We build a 1U network switch that is cooled by a row of fans in its back, and a failed fan must not stop the switch.
We need a hot-swap fan module that data-centre technicians can change from the aisle.

1. Volume: 60,000 a year.
2. Bay: steel, 41.8 mm wide and 42.0 mm high. The module must not catch on the bare front edge of its floor.
3. Chassis face: an M3 threaded hole lies 24.3 mm left of the bay's centreline and 20.8 mm above its floor. The face is clear to 30 mm left. Nothing may stand out more than 20 mm.
4. Socket: on the centreline, 6.9 mm above the bay floor, for a plug whose mouth lies 91.7 mm behind the chassis face. It takes eight round 0.8 mm pins at 2 mm pitch. Its nose is 17 x 2.2 mm with the upper corners cut. A 3 mm guide pin, 14.2 mm to the right, leads the nose by 5 mm. The technician can't see any of this.
5. Air: from the aisle into the switch, at least 8 l/s against 350 Pa. This must carry off 100 W with a rise of at most 15 K.
6. Supply: 12 V, at most 20 W, running continuously. The switch sets the speed by a 25 kHz signal and reads it back on two lines.
7. Live plugging: ground makes first, then a charging contact, then 12 V and signals, and presence last. The 12 V rail must not dip.
8. Swap: bare hands, no tools, no loose parts. Freeing the plug can take 40 N.
9. Safety: in service, a 5 mm ball must not pass in from the aisle.
10. Mass: at most 160 g.
11. Plastics to UL 94 V-0. The module's metal must touch the bay's roof electrically.
12. The air's direction must show in blue from the aisle, and be readable by the switch.

# The design

**Pressure from a 40 mm fan**

I start with the air, because it fills the bay. Carrying 100 W at a rise of 15 K takes 100 / (1.2 × 1005 × 15) = 5.5 l/s, so the 8 l/s asked for covers the heat. The 350 Pa is the hard part.

The largest standard fan that fits is 40 mm square, with screw holes on a square of 32. A 38 mm bore round a 24 mm hub leaves 682 mm², so 8 l/s flows at 11.7 m/s. At 15,800 rpm the blades move at 25.1 m/s at their mean diameter. For one rotor to make 350 Pa, it must give the air 350 / (1.2 × 25.1) = 11.6 m/s of swirl, even with perfect straightening vanes and no losses. Seen from the blade, the air then slows from 27.7 to 17.9 m/s, a ratio of 0.65. Blades tend to stall below about 0.7, so a single rotor has no margin. Two rotors turning the same way don't share the work well without a full set of vanes between them, since the second meets air that already turns with it.

I use two rotors that turn against each other. The first runs at 15,800 rpm with five blades, and the second at 12,200 rpm with four. The second works on the first one's swirl and takes it out. I estimate 450 Pa at 8 l/s, still to be tested. The motors are bought with their drivers, at 9.6 and 7.2 W, 16.8 W in all.

The fan is 56 mm long, in two housings of 23 and 32.5 mm that meet base to base, with a 0.5 mm guard over the outlet. Three webs in each carry the motor, and one of them is broad and grooved for the leads. Housings and impellers are PBT-GF30 V0, which is stiff and moulds accurately. The housing moulds need four slides for the pockets between the flanges, and draft in the bore. The blades don't overlap along the axis, so a plain two-plate mould makes each impeller. With draft on both bore and blades, the tip gap runs from about 0.3 to just over 0.6 mm, and to about 0.75 mm at the very front, where the inlet's bore starts to flare.

The second rotor's blades lie about 8 mm deep. They have power only inside the switch, but they coast for some seconds after the module is pulled, and through an open bore a fingertip could reach them then. So a stamped steel plate with slots 4 mm wide covers the outlet. Its middle is plain, since only the hub lies behind it, and 80% of the ring between hub and bore stays open. I put its loss at half the air's dynamic pressure, 0.5 × 0.6 × 11.7² = 41 Pa, which leaves about 410 of the 450. The grille's loss has still to come off that.

**A tray, not a sleeve**

A steel sleeve round the whole fan would be rigid. Its three extra sides, 40 × 56 mm each in 0.76 mm sheet, weigh about 40 g. The module comes to about 140 g without them, so the sleeve breaks the 160 g limit.

I fold a box only 12 mm deep behind the face and run the floor on under the fan. The fan's own housings close the other sides. At this volume the tray is DC01 steel from a progressive die, zinc plated, with only the face painted. It is 41 mm wide and 41.3 mm high. The box leaves 11.2 mm between face and fan, where the air can spread from the grille into the bore.

The grille has hexagons 4.3 mm across flats at a pitch of 5.1 mm. That keeps a 5 mm ball out and leaves (4.3 / 5.1)² = 71% open within the pattern.

Four M3 × 60 screws run through the guard and both housings into tapped collars in the tray's lugs. The lower two also pull in two ears at the floor's rear. There is 0.3 mm of play, so the fan drops in freely before the screws close it.

Behind the fan the floor narrows to a tongue 24.8 mm wide that carries the plug. A 40 N force at the plug acts 6.5 mm above the sheet's middle. On a flat tongue that is 260 N mm over a section modulus of 2.39 mm³, or 109 MPa. Soft DC01 can yield at 140. Two beads 1.2 mm high run from under the fan into the tongue and, by my estimate, halve that stress. A bought fan with plain flanges would have to ride on top of these beads, at 0.76 + 1.2 + 40 = 41.96 mm, which leaves nothing in a 42.0 mm bay. My outlet housing has grooves over them.

**Finding a socket nobody can see**

The bay's play decides the plug. The fan's top lies 1.24 mm below the roof at 68 mm behind the face, so the plug's mouth, at 92.5 mm, can arrive 1.24 × 92.5 / 68 = 1.7 mm high. Sideways the same sum gives about 1 mm. I add 0.3 mm for scatter and 0.5 mm for the plug's own float, which makes 2.5 mm at worst in the vertical. If the plug is jolted up and aside at once, √(2.2² + 1.5²) + 0.3 gives 3.0 mm.

A rigid plug would leave the last misfit to the pins. A plug that floats down by the full 1.7 mm would drive its pins' tails, which end 2.6 mm up, into the holder's floor, whose top is at 1.76 mm. So I split the task. A funnel with an 8.4 mm mouth catches the 3 mm guide pin from 2.7 mm off the mouth's centre and moves the whole module within the bay's play. In line with its throat, that mouth would miss a pin 3.0 mm off, and sideways there is only 0.5 mm to the lead-in for the socket's nose. So I set the mouth 0.8 mm lower. That leaves √(1.4² + 1.5²) + 0.3 = 2.4 mm to catch with the plug high, and √(1.3² + 1.5²) + 0.3 = 2.3 mm with it at the bottom of its float. There the rim is still 0.8 mm clear of the bay's floor. Board and plug then float 0.5 mm each way to take up what is left. The shroud has a 0.8 mm lead-in for the socket's nose.

The eight contacts are one bent brass part, gold plated. They are pressed into the plug at stepped depths, so ground, charging, supply and presence make 0.5 mm apart. A ground pin at each end keeps ground first if the plug arrives slightly askew. A 22 ohm thermistor, which isn't in the model yet, is to limit the charging current to 12 / 22 = 0.55 A at 25 °C. The leads end in a bought eight-way JST SH connector rated at 1 A a way, and the larger motor draws 0.8 A.

The holder under the board is glass-filled nylon. Two runners on it slope up from the bay floor and lift the tongue's end over the bay's front edge.

**Hands**

The M3 hole calls for a screw. A plain one could be dropped into the rack, so I buy a spring-loaded captive screw and flare it into a tab at the left of the face. At rest its tip is flush with the back of the tab. Pushing the knob 3.5 mm sends it into the chassis.

The handle is a 4 mm steel rod, powder coated blue, standing 17 mm out. Its legs leave 29 mm between them and 13 mm behind the bar for a finger. It sits 11.8 mm up, only 4.9 mm above the plug's line, so a pull hardly tips the module. A 40 N pull at mid-bar gives at most 40 × 33 / 4 = 330 N mm, or 53 MPa in the rod.

A strip of conductive fabric over foam, 1.1 mm high, is squeezed to 0.7 mm under the roof.

**Order of assembly**

The captive screw and the handle go on the tray first, since the fan later covers the handle's screws. Each impeller is bonded to its rotor and the pair is balanced. Stators are bonded into the housings, the rotors go in, the halves are joined and the leads laid behind their hook. With the guard held against its outlet, the fan drops into the tray and is screwed fast with thread locker to 0.2 N m. Then come the holder, the finished board with its plug, the washers and screw, the lead connector, and last the gasket and label.

**Check against the brief**

1. Volume: met in the choice of processes; every shaped part is stamped, moulded, bent, etched or cut.
2. Bay: met, 41 × 41.3 mm, with the gasket squeezed by 36%. The runners clear the floor's edge.
3. Face: met. The tab ends 28 mm left, and the handle stands 17.8 mm from the chassis.
4. Socket: met on paper, with 2.7 mm of catch for at most 2.4 mm of error from the mouth's centre. The funnel is to be tested in a gauge bay, high and aside at once.
5. Air: to be tested with the guard on; estimated at 410 Pa at 8 l/s, less the grille's loss. That must be worked out first: above 60 Pa, the grille needs more open area or the blades more pressure. Whether the other fans can cool the switch while air leaks back through a dead one, which has no flap, must be worked out with the buyer.
6. Supply: met by the motors' ratings, 16.8 W. The plug has a speed pin and two for reading back; the motors' order must still name the 25 kHz signal and a life in continuous running.
7. Live plugging: the order is met. The rail's dip is to be tested, since a fast push leaves the buffer less time to charge. Its size and charging time must first be worked out for those 0.5 mm of travel.
8. Swap: met for tools and loose parts. The handle's rod and the tongue hold 40 N by calculation; the whole path, with the face and the screws, is to be tested by a proof pull.
9. Ball: met, 4.3 mm.
10. Mass: met, about 140 g, to be weighed.
11. Plastics: met for the moulded parts; the class of the label, the gasket and the leads' insulation is still to be confirmed. Roof contact: met over 24 mm of the width; emissions are to be tested.
12. Direction: met from the aisle, by the blue handle. For the switch, a coding resistor on the presence line has yet to be added to the model.

One more weak spot stays open. The body has no key against being put in upside down. It then makes no contact and its screw finds no hole, but nothing stops it sooner. The tray needs a key and the bay its counterpart; I have to ask the buyer whether the bay can take one.

design.py (build123d, millimetres) builds the pieces and their assembly, and ends with product, the parts list, where each made piece names the folder of its shop programs. Its other words: bodies: what moves as one, the first standing still; joins: how the copies of a body hold; joints: a tree, each at 0 in the pose drawn; stops: copies that meet at the end of a range; cables: drawn only; order: each copy with the way it comes from, and how far; show: about six seconds of the product at work; set: formed after fitting; slack: loose by nature, but captive; hosted: borne by the machine named in part_of; part_of: the larger machine; yearly: how many are made in a year; spec: the ratings, loads, sizes and flows of such a product; tools: tool points with their payload. Part 1 of 2:

FILE: design.py
"""Hot-swap fan module for a 1U switch: a counter-rotating 40 x 56 fan on a stamped tray."""
from math import cos, radians, sin, tan

from build123d import *


M3, M3_PITCH, M2_5 = 3, 0.5, 2.5
DRAFT = 0.6

# Fan housings: standard fan 40, four holes on a square of 32
FAN, FAN_CORNER, FAN_EDGE, SEAM = 40, 4, 0.3, 0.1
INLET_LENGTH, OUTLET_LENGTH = 23, 32.5
JOINT_FLANGE, END_FLANGE, TUBE_D = 4, 5, 42
RIB_GAP = 2.5  # the outlet half's corner ribs stop short of its joint flange
KEY_W, KEY_H = 1.6, 2.8  # rebate in one corner of the outlet flange
BORE, HOLE_PITCH, FAN_HOLE, FAN_SCREW_L = 38, 32, 3.4, 60
BELL_H, BELL_FLAT = 3, 38.2  # the inlet's bore flares into the corners
INLET_SEAT, BASE_WALL = 4.5, 1.4  # motor seat above the joint face
OUTLET_SEAT = 9  # the outlet's rotor lies deep, well behind its guard
GUARD_T, GUARD_R, GUARD_EDGE, GUARD_LUG_W = 0.5, 19.6, 0.25, 5.2  # rim and lugs stay clear of the lead channel
GUARD_SLOT, GUARD_WEB, GUARD_HUB = 4, 0.8, 10
WEB, LEAD_WEB, LEAD_ANGLE = 1.8, 4.4, 30  # three webs, one of them grooved
GROOVE_W, GROOVE_H, GROOVE_END, LEAD_R, LEAD_WINDOW = 2.2, 2, 21.5, 8, 3.4
CHANNEL_R, CHANNEL_TOP, CHANNEL_BOTTOM = 20, 7.4, 12.3  # takes the leads along the right side, so far below the axis
HOOK_T, HOOK_GAP = 0.8, 1  # the leads are laid in one by one behind a hook in the outlet flange
SPIGOT_D, SPIGOT_H, SPIGOT_PLAY = 5.2, 1.5, 0.3

# Motors and impellers: by their angles the blades give about 15 l/s (32 CFM) in free air, 270 Pa at 12 l/s and 450 Pa at 8,
# and take 4.7 and 3.7 W at the shafts
STEM_D, STEM_L, SHAFT_D = 8, 6, 3
CUP_D, CUP_H, CUP_Z, CUP_EDGE, CUP_WALL, CUP_RIM = 21.4, 14, 2, 0.4, 0.6, 1
BOND, GRIP, RIB_W = 0.3, 0.06, 1.2  # on the diameter of stem and cup: room for epoxy, and the grip of six ribs that centre them
HUB_D, HUB_EDGE = 24, 0.6
DIMPLE_D, DIMPLE_H, DIMPLE_R, DIMPLE_ANGLE = 2.8, 0.4, 7.3, 47
HUB_H, TIP_D = 15.3, 36.8
INLET_BLADES = dict(count=5, span=36, rise=12.5, hand=1, camber=1.8, thick=(2, 2.2, 1))  # thick: along the axis, at foot, middle and top
OUTLET_BLADES = dict(count=4, span=36, rise=12.5, hand=-1, camber=-1.8, thick=(1, 2.2, 2.2))
BLADE_Z, NOSE = 1.2, 0.15

# Tray: slides into the switch maker's own 1U bay
T, BEND_R, RELIEF = 0.76, 0.4, 0.8
BEND = BEND_R + T
WIDTH, HEIGHT, BOX, FLOOR_W, LIP = 41, 41.3, 12, 40.5, 2
AXIS_Z = T + FAN / 2
JOINT_Y = BOX + INLET_LENGTH
FAN_END = JOINT_Y + OUTLET_LENGTH + GUARD_T
FAN_PLAY = 0.3  # the fan drops in freely; the lower screws then draw the two ears home
UPSTAND_Y = FAN_END + FAN_PLAY
FRONT_BEND_H, REAR_BEND_H = 36, 34
FOLD_Y0, FOLD_Y1 = 2, 10
FOLD_L, FOLD_GAP, FOLD_HOLE = 6, 0.05, 2.2
PEG_X, PEG_Y, PEG_D, PEG_H = 16.8, 6, 2, 0.45
LUG_X, LUG_Z0, LUG_Z1, LUG_Z2 = 12.4, 12, 14.3, 19
LIP_X, LIP_END, DRIVER_WAY = 12, 1.25, 6  # the lips are cut back over the lugs and behind the handle's screws
COLLAR_H = {M3: 0.9, M2_5: 0.8}  # drawn and tapped in the die
UPSTAND_HOLE, HANDLE_HOLE = 3.6, 2.9
TAB_X, TAB_H, TAB_R, NOTCH_H, NOTCH_Y = -28, 10, 0.8, 12.6, 9.8
EAR_H, UPSTAND_R = {-1: 9, 1: 7.8}, 1.5  # the right ear ends below the leads
UPSTAND_X, TONGUE_END = 13.2, 85
BEAD_X, BEAD_Y, BEAD_L, BEAD_W, BEAD_H, BEAD_R, BEAD_PLAY = 9, 60.5, 36, 3, 1.2, 1, 0.15  # two beads carry the tongue from under the fan
DOWELS, DOWEL_D, DOWEL_HOLE = [(-9, 82.3), (9, 82.3)], 2, 2.2
HEX_PITCH, HEX_AF, HEX_R = 5.1, 4.3, 0.4
GRILLE_W, GRILLE_H = 37, 35.7

# Handle, gasket, label
HANDLE_D, HANDLE_SPAN, HANDLE_OUT, HANDLE_R, HANDLE_Z = 4, 33, 15, 4.5, 11.8
HANDLE_TAP, HANDLE_CORE, HANDLE_DRILL = 6, 2.05, 7.5
GASKET_L, GASKET_W, GASKET_H, GASKET_FOOT, GASKET_Y = 24, 5, 1.1, 0.2, 5.5  # the bay's roof squeezes it by a third
LABEL_L, LABEL_W, LABEL_T, LABEL_R, LABEL_Y = 27, 6, 0.1, 1, 36

# Captive panel screw, bought: ISO M3 x 0.5 into the switch; heights from the front of the tab
SCREW_X, SCREW_TRAVEL = -24.3, 3.5
FLANGE_D, FLANGE_H, FLANGE_EDGE, FLANGE_BLEND, BARREL_D = 6.5, 0.8, 0.2, 0.5, 5
TAB_HOLE, FLARE_D = 4.2, 5
FERRULE_H, SHANK_D, THREAD_END, SCREW_FLOAT = 6.5, 2.1, 3.5, 0.3  # the screw floats that far each way
KNOB_D, KNOB_Z0, KNOB_Z1, KNOB_EDGE = 6.5, 5.3, 12.6, 0.3
SLOT_W, SLOT_H, SLOT_ANGLE = 0.9, 1, 78
KNURL_Z, KNURL_COUNT, KNURL_ROWS, KNURL_STEP = 6.3, 22, 9, 0.6
DIAMOND_W, DIAMOND_L, DIAMOND_DEPTH = 0.8, 1, 0.15
KNOB_FLOOR = FERRULE_H + SCREW_TRAVEL

# Blind mate, the switch maker's own
# 1. The bay leaves the plug up to 1.7 high or 1 aside; with 0.3 of scatter and the float that is 2.5, or 3.0 for both at once.
# 2. The funnel's mouth lies 0.8 low, which leaves 2.4, and catches the switch's guide pin from 2.7 off its centre. That pin leads the socket by 5, and is left with 0.1 of play.
# 3. The shroud's lead-in of 0.8 squares the plug on the socket; then earth, pre-charge, supply and signals, and sense make in turn.
# 4. Board and plug float in the holder, across, up and down, by what is left between bay and socket.
FLOAT = 0.5
GUIDE_PIN, GUIDE_PLAY, GUIDE_X = 3, 0.2, 14.2
FUNNEL_D, FUNNEL_L, FUNNEL_RIM, FUNNEL_WALL, FUNNEL_WEB, FUNNEL_DROP = 8.4, 4, 0.6, 1, 1.6, 0.8

# Holder: a cradle for the board, two cheeks for the plug, and a tongue with an eye
HOLDER_WALL, HOLDER_Y0, HOLDER_Y1 = 1, 72, 92.5
CRADLE_W, CRADLE_Y1, CRADLE_TOP, CRADLE_R, CRADLE_INNER_R = 33, 80.3, 7.8, 3.5, 2.1
CHEEK_W, CHEEK_Y0, CHEEK_TOP, CHEEK_R = 23, 83, 9.2, 1.3
STEPS = [(86.5, 2.1), (89, 3.6)]
RIM_LINE = [(HOLDER_Y0, CRADLE_TOP), (CRADLE_Y1, CRADLE_TOP), (CHEEK_Y0, CHEEK_TOP), (HOLDER_Y1, CHEEK_TOP)]
EYE_X, EYE_R, EYE_Z, EYE_RISE, EYE_T = -18.5, 1.5, 9.6, 1.6, 1.2
EYE_Y0, EYE_Y1, EYE_Y2 = 84, 87.3, 89.2
EYE_LINE = [(EYE_Y0, EYE_Z), (EYE_Y1, EYE_Z), (EYE_Y2, EYE_Z + EYE_RISE), (HOLDER_Y1, EYE_Z + EYE_RISE)]
WINDOW_AT, WINDOW_W, WINDOW_L = (-15.3, 88.9), 4, 5
FLOOR_Z, LEDGE_Z = T + HOLDER_WALL, 2.9
APRON_W, APRON_Y, ARCH_GROW, LOW_CHEEK_END = 25, 68.8, 0.35, 88
BOSS_Y, BOSS_D, BOSS_FOOT, BOSS_HOLE, COLLAR_ROOM = 75.5, 5, 7, 2.7, 3.6
RUNNER_X, RUNNER_W, RUNNER_Y0, RUNNER_Y1 = 4, 1.2, 84.3, 89

# Board and plug: eight pins of 0.8 at a pitch of 2
BOARD_T, BOARD_W, BOARD_Y0, BOARD_Y1, WINGS_W, WINGS_Y1 = 1, 19.8, 69.5, 90, 29.8, 78.5
BOARD_Z, BOARD_HOLE = LEDGE_Z + FLOAT, BOSS_D + 2 * FLOAT
BOARD_TOP = BOARD_Z + BOARD_T
BOSS_TOP = BOARD_TOP + FLOAT
WASHER_T, KEEPER_D, KEEPER_T = 0.5, 8, 0.8
PLUG_H, PLUG_Y0, PLUG_BACK, PLUG_WALL = 5, 84.5, 2.5, 1.2
PLUG_KEY, PLUG_LEAD_IN = 0.8, 0.8
PLUG_PEG_X, PLUG_PEG_Y, PLUG_PEG_D, PLUG_PEG_HOLE, STAKE_D, STAKE_H = 7.5, 87.5, 1.6, 1.7, 3, 0.7
PLUG_PEGS = [(-PLUG_PEG_X, PLUG_PEG_Y), (PLUG_PEG_X, PLUG_PEG_Y)]
PIN_D, PIN_L, PIN_TAIL, PIN_R, PIN_POINT = 0.8, 7.9, 4.3, 1, 0.2
PIN_PITCH, PIN_Y, PIN_HOLE, PIN_SEAT = 2, 82.4, 1.05, 0.7
PIN_LEAD = [1, -0.5, 0.5, 0, 0, 0, 0, 1]  # earth, sense, pre-charge, 12 V, speed, two tachos, earth
PIN_Z = BOARD_TOP + PLUG_H / 2
PINS = [((i - 3.5) * PIN_PITCH, PIN_Y + lead) for i, lead in enumerate(PIN_LEAD)]
CAPACITOR_X, CAPACITOR_Y, CAPACITOR_HOLE = -12.4, 76, 0.8  # its leads are clipped to 0.7 under the board
CAPACITOR_PADS = [(CAPACITOR_X, CAPACITOR_Y - 1), (CAPACITOR_X, CAPACITOR_Y + 1)]

# The motors' leads end in one crimp plug: JST SH, eight ways
HEADER_X, HEADER_Y, HEADER_W, HEADER_L, HEADER_H = 6.65, 75.6, 2.9, 10, 4.25
NOSE_W, NOSE_H, LEAD_PLUG_L, LEAD_PLUG_H = 2, 3, 9, 2
LEAD_D, LEAD_PITCH = 0.7, 1
LEAD_WAYS = {-1: (6, 4, 0, 2), 1: (7, 5, 1, 3)}  # tacho, speed, 12 V and ground of the inlet and the outlet motor

UP = (Align.CENTER, Align.CENTER, Align.MIN)
FRONT = Plane.XZ.shift_origin((0, 0, AXIS_Z))  # the grille's outer face, about the fan's axis


def slope(height):
    return height * tan(radians(DRAFT))


def sheet(*points):
    """Section of the tray's sheet along a middle line, with its bends."""
    with BuildSketch(mode=Mode.PRIVATE) as section:
        with BuildLine():
            FilletPolyline(*points, radius=BEND_R + T / 2)
        trace(line_width=T)
    return section.sketch


def turned(*points):
    """A solid of revolution about z through (radius, height) points."""
    with BuildPart(mode=Mode.PRIVATE) as part:
        with BuildSketch(Plane.XZ):
            Polygon(*points, align=None)
        revolve(axis=Axis.Z)
    return part.part


def through_circles(*circles):
    """A straight-sided solid through circles, each given as (radius, height, shift along y)."""
    with BuildPart(mode=Mode.PRIVATE) as part:
        for radius, z, y in circles:
            with BuildSketch(Plane.XY.offset(z)), Locations((0, y)):
                Circle(radius)
        loft(ruled=True)
    return part.part


def collar(d):
    """A tapped collar that stands on the sheet."""
    return turned((d / 2, 0), ((d + T) / 2, 0), ((d + T) / 2, COLLAR_H[d]), (d / 2, COLLAR_H[d]))


def beads(top, height=BEAD_H, grow=0):
    """The shape of the tray's two beads: a flat top at that level, and walls at 45 degrees."""
    with BuildPart(mode=Mode.PRIVATE) as bead:
        for down in (0, height):
            with BuildSketch(Plane.XY.offset(top - down)), Locations((BEAD_X, BEAD_Y)):
                RectangleRounded(BEAD_W + 2 * (grow + down), BEAD_L + 2 * (grow + down), BEAD_R + grow + down)
        loft(ruled=True)
    return [bead.part, bead.part.mirror(Plane.YZ)]


def ribbed(seat, d):
    """The room for a glued part of diameter d, with six ribs that centre it; seat gives its shape at any diameter."""
    with BuildPart(mode=Mode.PRIVATE) as room:
        add(seat(d + BOND))
        with PolarLocations(0, 3, 0, 180):
            Box(2 * d, RIB_W, CUP_H, align=UP, mode=Mode.SUBTRACT)
        add(seat(d - GRIP))
    return room.part


def grille_cells():
    """The honeycomb, cut back at its border, beside the screw tab and round the handle's feet."""
    step = HEX_PITCH * cos(radians(30))
    with BuildSketch(mode=Mode.PRIVATE) as cells:
        with Locations([(i * step, j * HEX_PITCH / 2) for i in range(-4, 5) for j in range(-7, 8) if (i + j) % 2 and (abs(i) < 4 or j > -3)]):
            RegularPolygon(HEX_AF / 2, 6, major_radius=False)
        Rectangle(GRILLE_W, GRILLE_H, mode=Mode.INTERSECT)
        with Locations((-4 * step, HEX_PITCH), (-4 * step, -HEX_PITCH)):
            Rectangle(HEX_PITCH, HEX_PITCH, mode=Mode.SUBTRACT)
        for side in (-1, 1):
            with Locations(Location((side * 3 * step, -2 * HEX_PITCH), -side * 60)):
                Trapezoid(HEX_PITCH * 1.1, HEX_PITCH / 2, 60, align=(Align.CENTER, Align.MIN), mode=Mode.SUBTRACT)
    return cells.sketch


def side_wall():
    """The tray's right wall, bent back from the face; its folds tuck under the top and over the floor."""
    half, mid = WIDTH / 2, T / 2
    wall, low = half - mid, T + FOLD_GAP + mid
    with BuildPart() as side:
        with BuildSketch(Plane.XY.offset(AXIS_Z)):
            add(sheet((half - BEND, mid), (wall, mid), (wall, FOLD_Y0)))
        extrude(amount=FRONT_BEND_H / 2, both=True)
        with BuildSketch(Plane.XZ.offset(-FOLD_Y0)):
            add(sheet((half - FOLD_L, HEIGHT - low), (wall, HEIGHT - low), (wall, low), (half - FOLD_L, low)))
        extrude(amount=FOLD_Y0 - FOLD_Y1)
        with Locations((PEG_X, PEG_Y, HEIGHT - low)):
            Cylinder(FOLD_HOLE / 2, 2 * T, mode=Mode.SUBTRACT)
        # return lip with two lugs for the fan's screws, and a way past it for the handle's screw
        with BuildSketch(Plane.XY.offset(AXIS_Z)):
            add(sheet((wall, FOLD_Y1), (wall, BOX - mid), (half - LIP, BOX - mid)))
        extrude(amount=REAR_BEND_H / 2, both=True)
        with Locations((half - LIP_END, BOX, AXIS_Z - LUG_Z0)):
            Box(LIP, 2 * BEND, DRIVER_WAY, align=(Align.MAX, Align.CENTER, Align.MIN), mode=Mode.SUBTRACT)
        with BuildSketch(FRONT.offset(-BOX)) as lugs:
            Polygon((half - LIP, LUG_Z0), (half - LIP, LUG_Z2), (LUG_X, LUG_Z2), (LUG_X, LUG_Z1), (LUG_X + LUG_Z1 - LUG_Z0, LUG_Z0), align=None)
            with Locations((half - LIP, REAR_BEND_H / 2)):
                Rectangle(LIP - BEND, LUG_Z2 - REAR_BEND_H / 2, align=Align.MIN)
            mirror(about=Plane.XZ)
        extrude(amount=T)
        with Locations(FRONT.offset(T - BOX)), Locations((HOLE_PITCH / 2, 0)), GridLocations(0, HOLE_PITCH, 1, 2):
            Hole(M3 / 2, T)
            add(collar(M3))
    return side.part


def make_tray():
    half, mid, side = WIDTH / 2, T / 2, side_wall()
    with BuildPart() as tray:
        # top lip, top, face, floor and rear upstand
        with BuildSketch(Plane.YZ):
            add(sheet((BOX - mid, HEIGHT - LIP), (BOX - mid, HEIGHT - mid), (mid, HEIGHT - mid), (mid, mid), (UPSTAND_Y + mid, mid), (UPSTAND_Y + mid, EAR_H[-1])))
        extrude(amount=FLOOR_W / 2, both=True)
        with Locations((0, 0, AXIS_Z - FRONT_BEND_H / 2 - RELIEF)), GridLocations(WIDTH, 0, 2, 1):
            Box(2 * BEND, 2 * BOX, HEIGHT, align=UP, mode=Mode.SUBTRACT)
        with Locations((0, BOX, HEIGHT - LIP_END)), GridLocations(WIDTH, 0, 2, 1):
            Box(WIDTH - 2 * LIP_X, 2 * BEND, LIP, align=(Align.CENTER, Align.CENTER, Align.MAX), mode=Mode.SUBTRACT)
        # the floor runs on between the upstand's two ears and carries the holder
        with Locations((0, UPSTAND_Y - BEND_R - RELIEF, 0)):
            Box(2 * UPSTAND_X, EAR_H[-1], EAR_H[-1], align=(Align.CENTER, Align.MIN, Align.MIN), mode=Mode.SUBTRACT)
            Box(2 * (UPSTAND_X - RELIEF), TONGUE_END - UPSTAND_Y + BEND_R + RELIEF, T, align=(Align.CENTER, Align.MIN, Align.MIN))
        with Locations((0, UPSTAND_Y, EAR_H[1])):
            Box(WIDTH, T, EAR_H[-1], align=Align.MIN, mode=Mode.SUBTRACT)
        fillet(tray.edges().filter_by(Axis.Y).filter_by_position(Axis.Z, EAR_H[1], EAR_H[-1]), UPSTAND_R)
        fillet(tray.edges().filter_by(Axis.Z).group_by(Axis.Y)[-1], UPSTAND_R)
        with Locations(FRONT.offset(-UPSTAND_Y)), Locations((0, -HOLE_PITCH / 2)), GridLocations(HOLE_PITCH, 0, 2, 1):
            Cylinder(UPSTAND_HOLE / 2, 2 * T, mode=Mode.SUBTRACT)
        add(beads(T + BEAD_H))
        add(beads(BEAD_H), mode=Mode.SUBTRACT)
        with Locations((0, BOSS_Y, T)):
            Hole(M2_5 / 2, T)
            add(collar(M2_5))
        with Locations(DOWELS):
            Cylinder(DOWEL_HOLE / 2, 2 * T, mode=Mode.SUBTRACT)
        add([side, side.mirror(Plane.YZ)])
        # half-sheared pegs in the top keep the walls from spreading; the fan's screws tie them too
        with Locations((0, PEG_Y, HEIGHT - PEG_H)), GridLocations(2 * PEG_X, 0, 2, 1):
            Cylinder(PEG_D / 2, PEG_H, align=UP, mode=Mode.SUBTRACT)
            with Locations((0, 0, -T)):
                Cylinder(PEG_D / 2, PEG_H, align=UP)
        # screw tab, cut out of the left wall and left flat
        with BuildSketch(FRONT):
            with Locations((-half, 0)):
                Rectangle(2 * BEND, NOTCH_H)
        extrude(amount=-NOTCH_Y, mode=Mode.SUBTRACT)
        with Locations((-half, BOX, AXIS_Z)):  # a slit behind the tab lets the wall's halves be bent past it
            Box(2 * LIP, BOX, RELIEF, mode=Mode.SUBTRACT)
        with BuildSketch(FRONT) as tab:
            with Locations((TAB_X, 0)):
                Rectangle(BEND - half - TAB_X, TAB_H, align=(Align.MIN, Align.CENTER))
            fillet(tab.vertices().group_by(Axis.X)[0], TAB_R)
        extrude(amount=-T)
        with Locations(-FRONT.offset(-T).shift_origin((SCREW_X, T, AXIS_Z))):
            CounterSinkHole(TAB_HOLE / 2, FLARE_D / 2, T, 90)
        # honeycomb, and holes for the handle's screws
        with BuildSketch(FRONT) as holes:
            add(grille_cells())
            fillet(holes.vertices(), HEX_R)
            with Locations((0, HANDLE_Z - AXIS_Z)), GridLocations(HANDLE_SPAN, 0, 2, 1):
                Circle(HANDLE_HOLE / 2)
        extrude(amount=-T, mode=Mode.SUBTRACT)
    return tray.part


def channel_floor(y):
    """A point on the floor of the lead channel, which lies square to the grooved web."""
    return (CHANNEL_R - y * sin(radians(LEAD_ANGLE))) / cos(radians(LEAD_ANGLE)), y


def housing_outside(length, outlet):
    """Two square flanges on a tube, tied by four corner ribs. z runs from the joint face to the open end."""
    top, out = length - END_FLANGE, FAN * 0.75
    with BuildPart(mode=Mode.PRIVATE) as waist:
        lean = 2 * slope(out - TUBE_D / 2)
        add(turned((TUBE_D / 2, JOINT_FLANGE + lean / 2), (out, JOINT_FLANGE - lean / 2), (out, top + lean / 2), (TUBE_D / 2, top - lean / 2)))
        with BuildSketch(Plane.XY.offset(JOINT_FLANGE + RIB_GAP if outlet else 0)):
            with PolarLocations(0, 2, 45, 180):
                Rectangle(2 * out, 2 * FAN_CORNER * cos(radians(45)))
        extrude(amount=length, mode=Mode.SUBTRACT)
    with BuildPart(mode=Mode.PRIVATE) as outside:
        with BuildSketch():
            RectangleRounded(FAN, FAN, FAN_CORNER)
        extrude(amount=length)
        chamfer(outside.edges().group_by(Axis.Z)[-1], FAN_EDGE)
        chamfer(outside.edges().group_by(Axis.Z)[0], SEAM)
        add(waist.part, mode=Mode.SUBTRACT)
        if outlet:
            # the lead channel, and grooves over the tray's beads
            low = CHANNEL_BOTTOM + 0.5
            with BuildSketch():
                Polygon(channel_floor(CHANNEL_TOP), (out, CHANNEL_TOP), (out, low + slope(out)), channel_floor(low), align=None)
            extrude(amount=top, mode=Mode.SUBTRACT)
            with BuildSketch(Plane.XY.offset(length)), Locations((0, FAN / 2)), GridLocations(2 * BEAD_X, 0, 2, 1):
                Trapezoid(BEAD_W + 2 * (BEAD_H + 2 * BEAD_PLAY), BEAD_H + BEAD_PLAY, 45, rotation=180, align=(Align.CENTER, Align.MIN))
            extrude(amount=JOINT_FLANGE + 1 - length, mode=Mode.SUBTRACT)
            with Locations((-FAN / 2, FAN / 2, top)):
                Box(2 * KEY_W, 2 * KEY_H, END_FLANGE, align=UP, mode=Mode.SUBTRACT)
    return outside.part

def housing(length, seat, outlet):
    hub, side = HUB_D / 2, 1 if outlet else -1
    under, boss = seat - BASE_WALL, STEM_D / 2 + BASE_WALL
    with BuildPart() as bell:
        with Locations((0, 0, length - BELL_H)):
            Cone(BORE / 2 - 0.2, FAN / 2, BELL_H, align=UP)
            Box(BELL_FLAT, BELL_FLAT, BELL_H, align=UP, mode=Mode.INTERSECT)
    with BuildPart() as hollow:
        Cone(hub - BASE_WALL + slope(under), hub - BASE_WALL, under, align=UP)
        fillet(hollow.edges().group_by(Axis.Z)[-1], BASE_WALL / 3)
    with BuildPart() as part:
        add(housing_outside(length, outlet))
        if outlet:
            # the channel passes the flange behind its hook
            edge, hook, tip = FAN / 2 + 1, FAN / 2 - HOOK_T, CHANNEL_TOP + HOOK_GAP
            with BuildSketch(Plane.XY.offset(length)):
                Polygon(channel_floor(CHANNEL_TOP), (edge, CHANNEL_TOP), (edge, tip), (hook, tip), (hook, CHANNEL_BOTTOM), channel_floor(CHANNEL_BOTTOM), align=None)
            extrude(amount=END_FLANGE + 0.5, dir=(0, 0, -1), taper=DRAFT, mode=Mode.SUBTRACT)
        else:
            add(bell.part, mode=Mode.SUBTRACT)
        Cone(BORE / 2 - slope(length), BORE / 2, length, align=UP, mode=Mode.SUBTRACT)
        # webs, which meet those of the other half as fixed vanes, and the hollow motor base
        for turn, thick in ((0, LEAD_WEB), (120, WEB), (240, WEB)):
            with BuildSketch(Plane.YZ.rotated((0, 0, side * LEAD_ANGLE + turn)).offset(hub - 1)):
                Trapezoid(thick, seat, 90 - DRAFT, align=(Align.CENTER, Align.MIN))
            extrude(amount=BORE / 2 - hub + 1)
        Cone(hub + slope(seat), hub, seat, align=UP)
        add(hollow.part, mode=Mode.SUBTRACT)
        with Locations((0, 0, seat - STEM_L)):
            Cylinder(boss, STEM_L, align=UP)
            add(ribbed(stem, STEM_D), mode=Mode.SUBTRACT)
        # the leads drop through the base and lie in the broad web
        with PolarLocations(LEAD_R, 1, side * LEAD_ANGLE):
            Cylinder(LEAD_WINDOW / 2, seat, align=UP, mode=Mode.SUBTRACT)
            Box(GROOVE_END - LEAD_R, GROOVE_W, GROOVE_H, align=(Align.MIN, Align.CENTER, Align.MIN), mode=Mode.SUBTRACT)
        # two spigots on the inlet half centre the outlet half, and the four fan screws clamp both
        with Locations((HOLE_PITCH / 2, -side * HOLE_PITCH / 2), (-HOLE_PITCH / 2, side * HOLE_PITCH / 2)):
            if outlet:
                Cylinder((SPIGOT_D + SPIGOT_PLAY) / 2, SPIGOT_H + SPIGOT_PLAY, align=UP, mode=Mode.SUBTRACT)
            else:
                Cylinder(SPIGOT_D / 2, 2 * SPIGOT_H)
        with GridLocations(HOLE_PITCH, HOLE_PITCH, 2, 2):
            Hole(FAN_HOLE / 2)
            with Locations((0, 0, JOINT_FLANGE)):
                Cone(FAN_HOLE / 2, FAN_HOLE / 2 + slope(length - JOINT_FLANGE), length - JOINT_FLANGE, align=UP, mode=Mode.SUBTRACT)
    return part.part


def make_inlet_housing():
    return housing(INLET_LENGTH, INLET_SEAT, False)


def make_outlet_housing():
    return housing(OUTLET_LENGTH, OUTLET_SEAT, True)


def blade(count, span, rise, hand, camber, thick, floor=None):
    """One cambered blade, steeper at the root than at the tip. With floor: the room from its middle down to that height."""
    with BuildPart(mode=Mode.PRIVATE) as part:
        for x in (CUP_D / 2 * cos(radians(span / 2)), BORE / 2):
            y = hand * x * tan(radians(span / 2))
            middle = [Vector(-y, BLADE_Z), Vector(0, BLADE_Z + rise / 2 + camber), Vector(y, BLADE_Z + rise)]
            with BuildSketch(Plane.YZ.offset(x)):
                with BuildLine():
                    if floor is None:
                        skins = [[p + Vector(hand * back, up * t / 2) for p, back, t in zip(middle, (NOSE, 0, -NOSE), thick)] for up in (1, -1)]
                        add([Edge.make_spline(skin, parameters=[0, 0.5, 1]) for skin in skins])
                        for end in (0, 2):
                            Polyline(skins[0][end], middle[end], skins[1][end])
                    else:
                        add(Edge.make_spline(middle, parameters=[0, 0.5, 1]))
                        Polyline(middle[0], (-y, floor), (y, floor), middle[2])
                make_face()
        loft(ruled=True)
        Cone(TIP_D / 2 + slope(HUB_H / 2), TIP_D / 2 - slope(HUB_H / 2), HUB_H, align=UP, mode=Mode.INTERSECT)
        if camber < 0 and floor is None:  # a steep top edge is cut blunt, so that it fills
            split(bisect_by=Plane.XY.offset(BLADE_Z + rise + NOSE), keep=Keep.BOTTOM)
    return part.part


def stem(d):
    """Outside of the motor's bearing tube"""
    return turned((0, 0), (d / 2, 0), (d / 2, STEM_L), (0, STEM_L))


def cup(d):
    """Outside of the motor's drawn rotor cup"""
    with BuildPart(mode=Mode.PRIVATE) as part:
        Cone(d / 2 + slope(CUP_H), d / 2, CUP_H, align=UP)
        fillet(part.edges().group_by(Axis.Z)[-1], CUP_EDGE)
    return part.part


def impeller(blades):
    foot = HUB_D / 2 + slope(HUB_H)
    with BuildPart() as pad:  # under a blade the hub's draft runs the other way
        add(blade(**blades, floor=0))
        Cone(foot + 0.05, foot + 0.05 + slope(HUB_H), HUB_H, align=UP, mode=Mode.INTERSECT)
    with BuildPart() as part:
        Cone(foot, HUB_D / 2, HUB_H, align=UP)
        fillet(part.edges().group_by(Axis.Z)[-1], HUB_EDGE)
        with PolarLocations(0, blades["count"]):
            add([blade(**blades), pad.part])
        add(ribbed(cup, CUP_D), mode=Mode.SUBTRACT)
        # three dimples take the balancing putty of the outer plane
        with Locations((0, 0, HUB_H)), PolarLocations(DIMPLE_R, 3, DIMPLE_ANGLE):
            Hole(DIMPLE_D / 2, DIMPLE_H)
    return part.part


def make_inlet_impeller():
    return impeller(INLET_BLADES)


def make_outlet_impeller():
    return impeller(OUTLET_BLADES)


def make_guard():
    """Stamped plate over the outlet: two rings of slots round a plain middle, and a lug for each fan screw"""
    with BuildSketch() as slots:
        for inside in (GUARD_HUB + GUARD_SLOT + GUARD_WEB, GUARD_HUB):
            Circle(inside + GUARD_SLOT)
            Circle(inside, mode=Mode.SUBTRACT)
        with PolarLocations(0, 4, 0, 180):
            Rectangle(2 * FAN, GUARD_WEB, mode=Mode.SUBTRACT)
    with BuildPart() as part:
        with BuildSketch():
            with PolarLocations(0, 2, 45, 180):
                Rectangle(2 * FAN, GUARD_LUG_W)
            RectangleRounded(FAN - 2 * GUARD_EDGE, FAN - 2 * GUARD_EDGE, FAN_CORNER, mode=Mode.INTERSECT)
            Circle(GUARD_R)
            add(slots.sketch, mode=Mode.SUBTRACT)
            with GridLocations(HOLE_PITCH, HOLE_PITCH, 2, 2):
                Circle(UPSTAND_HOLE / 2, mode=Mode.SUBTRACT)
        extrude(amount=GUARD_T)
    return part.part


def make_stator():
    """Fixed part of a bought fan motor: bearing tube, driver board and wound core"""
    with BuildPart() as part:
        with Locations((0, 0, -STEM_L)):
            Cylinder(STEM_D / 2, STEM_L + CUP_H, align=UP)
        Cylinder(CUP_D / 2, 1, align=UP)
        with Locations((0, 0, CUP_Z + 1)):
            Cylinder(CUP_D / 2 - 2.2, CUP_H - 5, align=UP)
        Hole(SHAFT_D / 2 + 0.02)
    return part.part


def make_rotor():
    """Moving part of that motor: magnet cup and shaft. The step inside its rim takes the balancing putty of the inner plane"""
    with BuildPart() as part:
        add(cup(CUP_D))
        Cylinder(CUP_D / 2 - 1.8, CUP_H - 1, align=UP, mode=Mode.SUBTRACT)
        Cylinder(CUP_D / 2 - CUP_WALL, CUP_RIM, align=UP, mode=Mode.SUBTRACT)
        with Locations((0, 0, -STEM_L)):
            Cylinder(SHAFT_D / 2, STEM_L + CUP_H, align=UP)
    return part.part


def make_handle():
    x = HANDLE_SPAN / 2
    with BuildPart() as part:
        with BuildLine():
            FilletPolyline((-x, 0), (-x, -HANDLE_OUT), (x, -HANDLE_OUT), (x, 0), radius=HANDLE_R)
        with BuildSketch(Plane.XZ), Locations((-x, 0)):
            Circle(HANDLE_D / 2)
        sweep()
        with Locations(-Plane.XZ), GridLocations(HANDLE_SPAN, 0, 2, 1):
            CounterBoreHole(HANDLE_CORE / 2, M2_5 / 2, HANDLE_TAP, HANDLE_DRILL)  # tapped M2.5
    return part.part


def make_ferrule():
    """Fixed part of the bought captive screw."""
    hole, shank, flare = M3 / 2 + SCREW_FLOAT, TAB_HOLE / 2, (FLARE_D - TAB_HOLE) / 2
    with BuildPart() as part:
        Cylinder(FLANGE_D / 2, FLANGE_H, align=UP)
        chamfer(part.edges().sort_by(Axis.Z)[-1], FLANGE_EDGE)
        Cylinder(BARREL_D / 2, FERRULE_H, align=UP)
        fillet(part.edges(Select.NEW), FLANGE_BLEND)
        # the thread can't pass the narrow bore, which keeps the screw captive; the stub is flared flush into the tab's countersink
        Hole(SHANK_D / 2 + SCREW_FLOAT)
        Cylinder(hole, THREAD_END, align=UP, mode=Mode.SUBTRACT)
        add(turned((hole, 0), (hole, flare - T), (hole + flare, -T), (shank + flare, -T), (shank, flare - T), (shank, 0)))
    return part.part


def make_thumb_screw():
    """Moving part of that unit: the screw in its knurled knob"""
    with BuildPart() as diamond:
        with BuildSketch(Plane.YZ):
            Polygon((DIAMOND_W / 2, 0), (0, DIAMOND_L / 2), (-DIAMOND_W / 2, 0), (0, -DIAMOND_L / 2), align=None)
        loft([diamond.pending_faces[0], Vertex(-DIAMOND_DEPTH, 0, 0)])
    with BuildPart() as part:
        with Locations((0, 0, KNOB_Z0)):
            Cylinder(KNOB_D / 2, KNOB_Z1 - KNOB_Z0, align=UP)
            chamfer(part.edges().filter_by(GeomType.CIRCLE), KNOB_EDGE)
            Cylinder(BARREL_D / 2 + SCREW_FLOAT, KNOB_FLOOR - KNOB_Z0, align=UP, mode=Mode.SUBTRACT)
        with Locations((0, 0, -T)):
            Cylinder(M3 / 2, THREAD_END + T, align=UP)
            chamfer(part.edges().sort_by(Axis.Z)[0], 0.3)
        with Locations((0, 0, THREAD_END)):
            Cylinder(SHANK_D / 2, KNOB_FLOOR - THREAD_END, align=UP)
        # diamond knurl and driver slot
        with Locations([Rot(Z=180 * row / KNURL_COUNT) * Pos(Z=KNURL_Z + (row + 1) * KNURL_STEP) for row in range(KNURL_ROWS)]):
            with PolarLocations(KNOB_D / 2 + 0.01, KNURL_COUNT):
                add(diamond.part, mode=Mode.SUBTRACT)
        with Locations((0, 0, KNOB_Z1)):
            Box(KNOB_D, SLOT_W, 2 * SLOT_H, mode=Mode.SUBTRACT)
    return part.part


def make_gasket():
    """Foam in nickel-copper fabric on conductive adhesive, as one profile"""
    with BuildPart() as part:
        with BuildSketch(Plane.YZ):
            with BuildLine():
                Polyline((-GASKET_W / 2, GASKET_FOOT), (-GASKET_W / 2, 0), (GASKET_W / 2, 0), (GASKET_W / 2, GASKET_FOOT))
                ThreePointArc((GASKET_W / 2, GASKET_FOOT), (0, GASKET_H), (-GASKET_W / 2, GASKET_FOOT))
            make_face()
        extrude(amount=GASKET_L / 2, both=True)
    return part.part


def make_label():
    with BuildPart() as part:
        with BuildSketch():
            RectangleRounded(LABEL_L, LABEL_W, LABEL_R)
        extrude(amount=LABEL_T)
    return part.part


def holder_tub(inset):
    """The holder's outside, or with an inset of one wall the room in it, which is open at both ends."""
    with BuildPart(mode=Mode.PRIVATE) as tub:
        with BuildSketch(Plane.XY.offset(CHEEK_TOP)), Locations((0, HOLDER_Y0 - inset)):
            Rectangle(CRADLE_W - 2 * inset, CRADLE_Y1 - HOLDER_Y0, align=(Align.CENTER, Align.MIN))
            Rectangle(CHEEK_W - 2 * inset, HOLDER_Y1 - HOLDER_Y0 + 2 * inset, align=(Align.CENTER, Align.MIN))
        extrude(amount=CHEEK_TOP - T - inset, dir=(0, 0, -1), taper=DRAFT)
        fillet(tub.edges().group_by(Axis.Z)[0].filter_by(Axis.X).group_by(Axis.Y)[1], CRADLE_INNER_R if inset else CRADLE_R)
    return tub.part


def funnel_room():
    """The right cheek stays low, beside the board only, and leaves this room for the plug's funnel"""
    with BuildPart(mode=Mode.PRIVATE) as room:
        with BuildSketch(Plane.YZ):
            Polygon((CRADLE_Y1 + 0.5, EYE_Z), (CHEEK_Y0, BOARD_TOP), (LOW_CHEEK_END, BOARD_TOP), (LOW_CHEEK_END, FLOOR_Z), (HOLDER_Y1, FLOOR_Z), (HOLDER_Y1, EYE_Z), align=None)
        extrude(amount=CRADLE_W / 2)
    return room.part


def make_holder():
    cheek = -CHEEK_W / 2
    with BuildPart() as eye:
        # tongue with an eye
        with BuildSketch(Plane.YZ.offset(cheek)) as section:
            Polygon(*EYE_LINE, *[(y, z + EYE_T) for y, z in EYE_LINE[::-1]], align=None)
            fillet(section.vertices().filter_by_position(Axis.X, EYE_Y1, EYE_Y2), EYE_R)
        extrude(amount=EYE_X - cheek)
        with BuildSketch() as plan:
            Polygon((cheek, EYE_Y0), (cheek, HOLDER_Y1), (EYE_X, HOLDER_Y1), (EYE_X, EYE_Y1), (EYE_X + EYE_R, EYE_Y0), align=None)
            fillet(plan.vertices().group_by(Axis.X)[0], EYE_R)
            with Locations(WINDOW_AT):
                RectangleRounded(WINDOW_W, WINDOW_L, HOLDER_WALL, mode=Mode.SUBTRACT)
        extrude(amount=2 * EYE_Z, mode=Mode.INTERSECT)
    with BuildPart() as root:
        # the left cheek rises to the eye along its whole length
        with BuildSketch(Plane.YZ.offset(cheek)) as web:
            Polygon((EYE_Y0, CHEEK_TOP), (HOLDER_Y1, CHEEK_TOP), *[(y, z + EYE_T) for y, z in EYE_LINE[::-1]], align=None)
            fillet(web.vertices().filter_by_position(Axis.X, EYE_Y1, EYE_Y2), EYE_R)
        extrude(amount=HOLDER_WALL)
        fillet(root.faces().sort_by(Axis.X)[-1].edges().filter_by_position(Axis.Z, EYE_Z + EYE_T - 0.1, 2 * EYE_Z), 0.8)
    with BuildPart() as arches:
        add(beads(LEDGE_Z, LEDGE_Z - FLOOR_Z, ARCH_GROW))
        split(bisect_by=Plane.XZ.offset(-APRON_Y), keep=Keep.BOTTOM)
    with BuildPart() as part:
        add(holder_tub(0))
        add([holder_tub(HOLDER_WALL), funnel_room()], mode=Mode.SUBTRACT)
        (y0, z0), (y1, z1) = STEPS
        with BuildSketch(Plane.YZ) as outline:
            Polygon((HOLDER_Y0, 0), (y0, 0), (y0, z0), (y1, z0), (y1, z1), (HOLDER_Y1, z1), *RIM_LINE[::-1], align=None)
            fillet(outline.vertices().group_by(Axis.X)[-1].sort_by(Axis.Y)[0], CHEEK_R)
        extrude(amount=CRADLE_W, both=True, mode=Mode.INTERSECT)
        # the floor runs on toward the fan and arches over the tray's beads, so no steel lies bare under the board
        with Locations((0, APRON_Y, T)):
            Box(APRON_W, HOLDER_Y0 - APRON_Y + 1, HOLDER_WALL, align=(Align.CENTER, Align.MIN, Align.MIN))
        add(arches.part)
        add(beads(T + BEAD_H + BEAD_PLAY, BEAD_H + 2 * BEAD_PLAY), mode=Mode.SUBTRACT)
        # two dowels locate the holder and the screw clamps its boss, on which the board floats
        with Locations((0, 0, 0.2)), Locations(DOWELS):
            Cylinder(DOWEL_D / 2, T, align=UP)
        with Locations((0, BOSS_Y, T)):
            Cylinder(BOSS_FOOT / 2, LEDGE_Z - T, align=UP)
            Cylinder(BOSS_D / 2, BOSS_TOP - T, align=UP)
            Cylinder(COLLAR_ROOM / 2, COLLAR_H[M2_5] + 0.2, align=UP, mode=Mode.SUBTRACT)
            Hole(BOSS_HOLE / 2)
        # two runners lift the tongue's end over the bay's sill, and are ledges for the board
        toe = TONGUE_END + 0.3
        with BuildSketch(Plane.YZ.offset(RUNNER_X), Plane.YZ.offset(-RUNNER_X)):
            Polygon((RUNNER_Y0, LEDGE_Z), (RUNNER_Y0, T), (toe, T), (toe, 0), (toe + 0.6, 0), (RUNNER_Y1, FLOOR_Z), (RUNNER_Y1, LEDGE_Z), align=None)
        extrude(amount=RUNNER_W / 2, both=True)
        add([root.part, eye.part])
    return part.part


def board_outline(inset=0):
    with BuildSketch(mode=Mode.PRIVATE) as outline:
        for width, y0, y1 in ((BOARD_W, BOARD_Y0, BOARD_Y1), (WINGS_W, HOLDER_Y0, WINGS_Y1)):
            with Locations((0, (y0 + y1) / 2)):
                Rectangle(width - 2 * inset, y1 - y0 - 2 * inset)
        if not inset:
            fillet(outline.vertices(), 0.5)
    return outline.sketch


def make_board():
    """Joins plug and motor leads, with the fuse, a pre-charged buffer and the air-direction code"""
    holes = [(PINS, PIN_HOLE), (CAPACITOR_PADS, CAPACITOR_HOLE), ([(0, BOSS_Y)], BOARD_HOLE), (PLUG_PEGS, PLUG_PEG_HOLE)]
    with BuildPart() as part:
        with BuildSketch():
            add(board_outline())
            for places, d in holes:
                with Locations(places):
                    Circle(d / 2, mode=Mode.SUBTRACT)
        extrude(amount=BOARD_T)
    return part.part


def make_plug(staked=True):
    """Shroud and guide funnel of the blind-mate plug; z runs from its back toward the switch."""
    length, peg, throat = HOLDER_Y1 - PLUG_Y0, PLUG_PEG_Y - PLUG_Y0, (GUIDE_PIN + GUIDE_PLAY) / 2
    neck, tube, rim = length - FUNNEL_L, throat + FUNNEL_WALL, FUNNEL_D / 2 + FUNNEL_RIM
    with BuildPart() as part:
        for z, less in ((0, slope(length)), (length, 0)):
            with BuildSketch(Plane.XY.offset(z)), Locations((0, less / 2)):
                RectangleRounded(BOARD_W - 2 * less, PLUG_H - less, 0.5)
        loft()
        # mouth with a lead-in; two cut corners key it against the wrong socket
        with BuildSketch(Plane.XY.offset(length)) as mouth:
            Rectangle(BOARD_W - 2 * PLUG_WALL, PLUG_H - 2 * PLUG_WALL)
            chamfer(mouth.vertices().group_by(Axis.Y)[0], PLUG_KEY)
        extrude(amount=length - PLUG_BACK, dir=(0, 0, -1), taper=DRAFT, mode=Mode.SUBTRACT)
        chamfer(part.faces().sort_by(Axis.Z)[-1].inner_wires()[0].edges(), PLUG_LEAD_IN)
        # the funnel stands on a web beside the shroud, and its mouth sits lower than its throat
        with BuildSketch(Plane.XY.offset(length)), Locations((BOARD_W / 2 - 0.3, 0)):
            Rectangle(GUIDE_X - BOARD_W / 2, FUNNEL_WEB, align=(Align.MIN, Align.CENTER))
        extrude(amount=length, dir=(0, 0, -1), taper=DRAFT)
        with Locations((GUIDE_X, 0)):
            add(through_circles((tube - slope(neck), 0, 0), (tube, neck - 0.3, 0), (rim, length - 1, FUNNEL_DROP), (rim, length, FUNNEL_DROP)))
            add(through_circles((throat, 0, 0), (throat, neck, 0), (FUNNEL_D / 2, length, FUNNEL_DROP)), mode=Mode.SUBTRACT)
        # the round pins are pressed into square seats in the back wall, and two pegs are heat-staked under the board
        with GridLocations(PIN_PITCH, 0, len(PINS), 1):
            Box(PIN_SEAT, PIN_SEAT, PLUG_BACK, align=UP, mode=Mode.SUBTRACT)
        with Locations(-Plane.XZ.offset(-PLUG_H / 2 - BOARD_T).shift_origin((0, PLUG_H / 2 + BOARD_T, peg))), GridLocations(2 * PLUG_PEG_X, 0, 2, 1):
            Cylinder(PLUG_PEG_D / 2, BOARD_T + 0.1, align=(Align.CENTER, Align.CENTER, Align.MAX))
            d = STAKE_D if staked else PLUG_PEG_D
            Cylinder(d / 2, STAKE_H * (STAKE_D / d) ** 2, align=UP)
    return part.part


def make_contact():
    """Right-angle pin"""
    with BuildPart() as part:
        with BuildLine():
            FilletPolyline((0, 0, -PIN_TAIL), (0, 0, 0), (0, PIN_L, 0), radius=PIN_R)
        with BuildSketch(Plane.XY.offset(-PIN_TAIL)):
            Circle(PIN_D / 2)
        sweep()
        chamfer(part.faces().filter_by(GeomType.PLANE).edges(), PIN_POINT)
    return part.part


def make_screw(d, length, head_d, head_h):
    """Bought pan head screw with a cross recess"""
    with BuildPart() as part:
        Cylinder(head_d / 2, head_h, align=UP)
        fillet(part.edges().sort_by(Axis.Z)[-1], head_h / 2)
        with Locations((0, 0, head_h)), PolarLocations(0, 2, 0, 180):
            Box(d, d / 4, head_h, mode=Mode.SUBTRACT)
        with Locations((0, 0, -length)):
            Cylinder(d / 2, length, align=UP)
    return part.part

def make_washer(outside, bore, thick=WASHER_T):
    """Bought washer"""
    with BuildPart() as part:
        Cylinder(outside / 2, thick, align=UP)
        Hole(bore / 2)
    return part.part


def make_lead_header():
    """Bought header for the motors' leads"""
    with BuildPart() as part:
        Box(HEADER_W, HEADER_L, HEADER_H, align=UP)
        with Locations((0, 0, HEADER_H - NOSE_H)):
            Box(NOSE_W, LEAD_PLUG_L, NOSE_H, align=UP, mode=Mode.SUBTRACT)
    return part.part


def make_lead_plug():
    """Its crimp plug, which grips each lead by the insulation too; z = 0 is the header's top"""
    with BuildPart() as part:
        Box(HEADER_W, LEAD_PLUG_L, LEAD_PLUG_H, align=UP)
        with Locations((0, 0, -NOSE_H)):
            Box(NOSE_W + 0.02, LEAD_PLUG_L + 0.02, NOSE_H, align=UP)
    return part.part


FORWARD, REARWARD = Rot(90, 0, 0), Rot(-90, 0, 0)
INLET, OUTLET = Pos(0, JOINT_Y, AXIS_Z) * FORWARD, Pos(0, JOINT_Y, AXIS_Z) * REARWARD

INLET_MOTOR, OUTLET_MOTOR = INLET * Pos(Z=INLET_SEAT), OUTLET * Pos(Z=OUTLET_SEAT)
CAPTIVE = Pos(SCREW_X, 0, AXIS_Z) * FORWARD
CORNERS = [(x * HOLE_PITCH / 2, z * HOLE_PITCH / 2) for z in (-1, 1) for x in (-1, 1)]


def leads(side):
    """Four leads of one motor (-1 inlet, 1 outlet): down its base, along the web and the channel, behind the hook to their plug"""
    half, seat = (OUTLET, OUTLET_SEAT) if side > 0 else (INLET, INLET_SEAT)
    web, gap, top = half * Rot(Z=side * LEAD_ANGLE), LEAD_D + 0.05, BOARD_TOP + HEADER_H + LEAD_PLUG_H
    outward, cables = tuple((web * Pos(X=1)).position - web.position), []
    lanes = [(0, 0), (1, 0), (0, 1), (1, 1)] if side < 0 else [(2, 0), (2, 1), (0, 2), (1, 2)]  # rows in from the hook, and up from the channel's bottom
    for k, (way, (inward, row), colour) in enumerate(zip(LEAD_WAYS[side], lanes, ("yellow", "blue", "red", "black"))):
        across, up = (k // 2 - 0.5) * gap, (k % 2 + 0.5) * gap
        x, z = FAN / 2 - HOOK_T - (inward + 0.6) * gap, AXIS_Z - CHANNEL_BOTTOM + (row + 0.6) * gap
        y = HEADER_Y + (way - 3.5) * LEAD_PITCH
        run = [("frame", (web * Pos(LEAD_R + gap - up, across, seat)).position, (0, -side, 0)),
               ("frame", (web * Pos(LEAD_R + 2, across, up)).position, outward),
               ("frame", (web * Pos(CHANNEL_R, across, up)).position, outward),
               ("frame", (x, JOINT_Y + JOINT_FLANGE, z), (0, 1, 0)),
               ("frame", (x, FAN_END, z), (0, 1, 0)),
               ("plug", (GUIDE_X - 2, y, top + 2.5), (-1, 0, 0)),
               ("plug", (HEADER_X, y, top), (0, 0, -1))]
        cables.append({"d": LEAD_D, "finish": f"{colour} plastic", "through": [[body, tuple(p), d] for body, p, d in run]})
    return cables


if __name__ == "__main__":
    stator, rotor, contact = make_stator(), make_rotor(), make_contact()
    fan_screw, fan_washer, handle_screw = make_screw(M3, FAN_SCREW_L, 5.5, 2), make_washer(7, 3.2), make_screw(M2_5, 4, 5, 2.1)
    assembly = Compound(children=[
        Location() * make_tray(),  # Tray-1
        INLET * make_inlet_housing(),  # Inlet housing-1
        OUTLET * make_outlet_housing(),  # Outlet housing-1
        INLET_MOTOR * stator,  # Inlet stator-1
        INLET_MOTOR * Pos(Z=CUP_Z) * rotor,  # Inlet rotor-1
        INLET_MOTOR * Pos(Z=CUP_Z) * make_inlet_impeller(),  # Inlet impeller-1
        OUTLET_MOTOR * stator,  # Outlet stator-1
        OUTLET_MOTOR * Pos(Z=CUP_Z) * rotor,  # Outlet rotor-1
        OUTLET_MOTOR * Pos(Z=CUP_Z) * make_outlet_impeller(),  # Outlet impeller-1
        Pos(0, FAN_END - GUARD_T, AXIS_Z) * REARWARD * make_guard(),  # Guard-1
        *[Pos(x, FAN_END, AXIS_Z + z) * REARWARD * fan_washer for x, z in CORNERS if z > 0],  # Fan washer
        *[Pos(x, FAN_END + WASHER_T if z > 0 else UPSTAND_Y + T, AXIS_Z + z) * REARWARD * fan_screw for x, z in CORNERS],  # Fan screw
        Pos(Z=HANDLE_Z) * make_handle(),  # Handle-1
        *[Pos(x * HANDLE_SPAN / 2, T, HANDLE_Z) * REARWARD * handle_screw for x in (-1, 1)],  # Handle screw
        CAPTIVE * make_ferrule(),  # Ferrule-1
        CAPTIVE * Rot(Z=SLOT_ANGLE) * make_thumb_screw(),  # Thumb screw-1
        Pos(0, GASKET_Y, HEIGHT) * make_gasket(),  # Gasket-1
        Pos(0, LABEL_Y, T + FAN) * make_label(),  # Label-1
        Location() * make_holder(),  # Holder-1
        Pos(Z=BOARD_Z) * make_board(),  # Board-1
        Pos(0, PLUG_Y0, PIN_Z) * REARWARD * make_plug(),  # Plug-1
        *[Pos(x, y, PIN_Z) * contact for x, y in PINS],  # Contact
        Pos(HEADER_X, HEADER_Y, BOARD_TOP) * make_lead_header(),  # Lead header-1
        Pos(HEADER_X, HEADER_Y, BOARD_TOP + HEADER_H) * make_lead_plug(),  # Lead plug-1
        Pos(0, BOSS_Y, BOSS_TOP) * make_washer(KEEPER_D, 2.7, KEEPER_T),  # Board washer-1
        Pos(0, BOSS_Y, BOSS_TOP + KEEPER_T) * make_washer(6, 2.7),  # Wave washer-1
        Pos(0, BOSS_Y, BOSS_TOP + KEEPER_T + WASHER_T) * make_screw(M2_5, 6, 5, 2.1),  # Board screw-1
    ])

FAN_PLASTIC = {"material": "PBT-GF30 V0", "finish": "#2c2c30 plastic"}
# The motors are ordered for the load of the moulded impellers; the flow in their names is that of those blades at these speeds
INLET_UNIT = {"bought": "fan motor with driver, 12 V 9.6 W 15800 rpm, wound for a first stage of 32 CFM", "finish": "steel", "material": "steel"}
OUTLET_UNIT = {"bought": "fan motor with driver, 12 V 7.2 W 12200 rpm, wound for a second stage of 32 CFM", "finish": "steel", "material": "steel"}
PANEL_SCREW = {"bought": "captive panel screw M3, spring-loaded, flare-in, knurled and slotted, float 0.3", "finish": "nickel", "material": "steel"}
LEAD_PLASTIC = {"finish": "white plastic", "material": "PA6 V0"}
HALVES = ("Inlet", "Outlet")
CONTACTS = [f"Contact-{n + 1}" for n in range(len(PINS))]

product = {
    "name": "Hot-swap fan module",
    "yearly": 60000,
    "part_of": "1U network switch",
    "pieces": {
        "Tray": {"folder": "tray", "material": "steel DC01", "finish": "#2e2a28 paint", "inside": "zinc steel"},  # only the face is painted; walls, top and floor are bare zinc
        "Inlet housing": {"folder": "inlet_housing", **FAN_PLASTIC},
        "Outlet housing": {"folder": "outlet_housing", **FAN_PLASTIC},
        "Inlet impeller": {"folder": "inlet_impeller", **FAN_PLASTIC},
        "Outlet impeller": {"folder": "outlet_impeller", **FAN_PLASTIC},
        "Inlet stator": {**INLET_UNIT, "grams": 13},
        "Inlet rotor": {**INLET_UNIT, "grams": 9},
        "Outlet stator": {**OUTLET_UNIT, "grams": 13},
        "Outlet rotor": {**OUTLET_UNIT, "grams": 9},
        "Guard": {"folder": "guard", "material": "steel DC01", "finish": "zinc steel"},
        "Fan washer": {"bought": "ISO7089 M3"},
        "Fan screw": {"bought": "JIS B1111 pan head screw M3 x 60", "finish": "blackened steel", "material": "steel",
                      "threads": [{"male": True, "d": M3, "pitch": M3_PITCH, "from": [0, 0, 0], "to": [0, 0, -FAN_SCREW_L]}]},
        "Handle": {"folder": "handle", "material": "mild steel S235", "finish": "#1673f0 paint"},
        "Handle screw": {"bought": "ISO7045 M2.5x4 with locking patch"},
        "Ferrule": {**PANEL_SCREW, "set": True},
        "Thumb screw": {**PANEL_SCREW, "hosted": True, "threads": [{"male": True, "d": M3, "pitch": M3_PITCH, "from": [0, 0, THREAD_END], "to": [0, 0, -T]}]},
        "Gasket": {"folder": "gasket", "material": "foam", "finish": "#dcc9b0 plastic"},  # conductive fabric-over-foam profile
        "Label": {"folder": "label", "material": "PET", "finish": "white plastic"},
        "Holder": {"folder": "holder", "material": "PA6-GF30 V0", "finish": "#2c2c30 plastic"},
        "Board": {"folder": "board", "material": "FR4"},
        "Plug": {"folder": "plug", "material": "PA6 V0", "finish": "#cfc8c0 plastic", "set": True},
        "Contact": {"folder": "contact", "material": "brass C260", "finish": "gold"},
        "Lead header": {"bought": "JST SH header BM08B-SRSS-TB, 1 A a way", **LEAD_PLASTIC},
        "Lead plug": {"bought": "JST SH crimp plug SHR-08V-S, 1 A a way", **LEAD_PLASTIC},
        "Board washer": {"bought": "ISO 7093 large washer 2.7 x 8 x 0.8", "finish": "zinc steel", "material": "steel"},
        "Wave washer": {"bought": "DIN137 M2.5"},
        "Board screw": {"bought": "ISO7045 M2.5x6"},
    },
    "bodies": {
        "frame": ["Tray-1"],
        "inlet rotor": ["Inlet rotor-1", "Inlet impeller-1"],
        "outlet rotor": ["Outlet rotor-1", "Outlet impeller-1"],
        "thumb screw": ["Thumb screw-1"],
        "plug": ["Board-1", "Plug-1", *CONTACTS, "Lead header-1", "Lead plug-1"],
    },
    "joins": [
        *[[f"{half} stator-1", f"{half} housing-1", "glue"] for half in HALVES],
        *[[f"{half} impeller-1", f"{half} rotor-1", "glue"] for half in HALVES],
        *[[contact, "Plug-1", "press"] for contact in CONTACTS],
        *[[copy, "Board-1", "solder"] for copy in (*CONTACTS, "Lead header-1")],
        ["Plug-1", "Board-1", "stake"],
        ["Lead plug-1", "Lead header-1", "press"],
        ["Ferrule-1", "Tray-1", "stake"],
        ["Gasket-1", "Tray-1", "glue"],
        *[["Label-1", f"{half} housing-1", "glue"] for half in HALVES],
    ],
    "joints": [
        {"name": "inlet", "type": "hinge", "on": "frame", "moves": "inlet rotor", "at": [0, BOX + 10, AXIS_Z], "axis": [0, -1, 0]},
        {"name": "outlet", "type": "hinge", "on": "frame", "moves": "outlet rotor", "at": [0, FAN_END - 10, AXIS_Z], "axis": [0, 1, 0]},
        # free to turn and slide on the module; in the switch its thread ties the two together
        {"name": "screw", "type": "turn-slide", "on": "frame", "moves": "thumb screw", "at": [SCREW_X, 0, AXIS_Z], "axis": [0, 1, 0], "range": [0, SCREW_TRAVEL]},
        {"name": "float", "type": "ball", "on": "frame", "moves": "plug", "at": [0, BOSS_Y, BOARD_Z + BOARD_T / 2], "axis": [0, 0, 1],
         "range": {way: [-1.5, 1.5] for way in ("tilt", "lean", "turn")}, "slack": True},
    ],
    "stops": [{"joint": "screw.slide", "at": at, "between": ["Thumb screw-1", "Ferrule-1"]} for at in (0, SCREW_TRAVEL)],
    "cables": leads(-1) + leads(1),
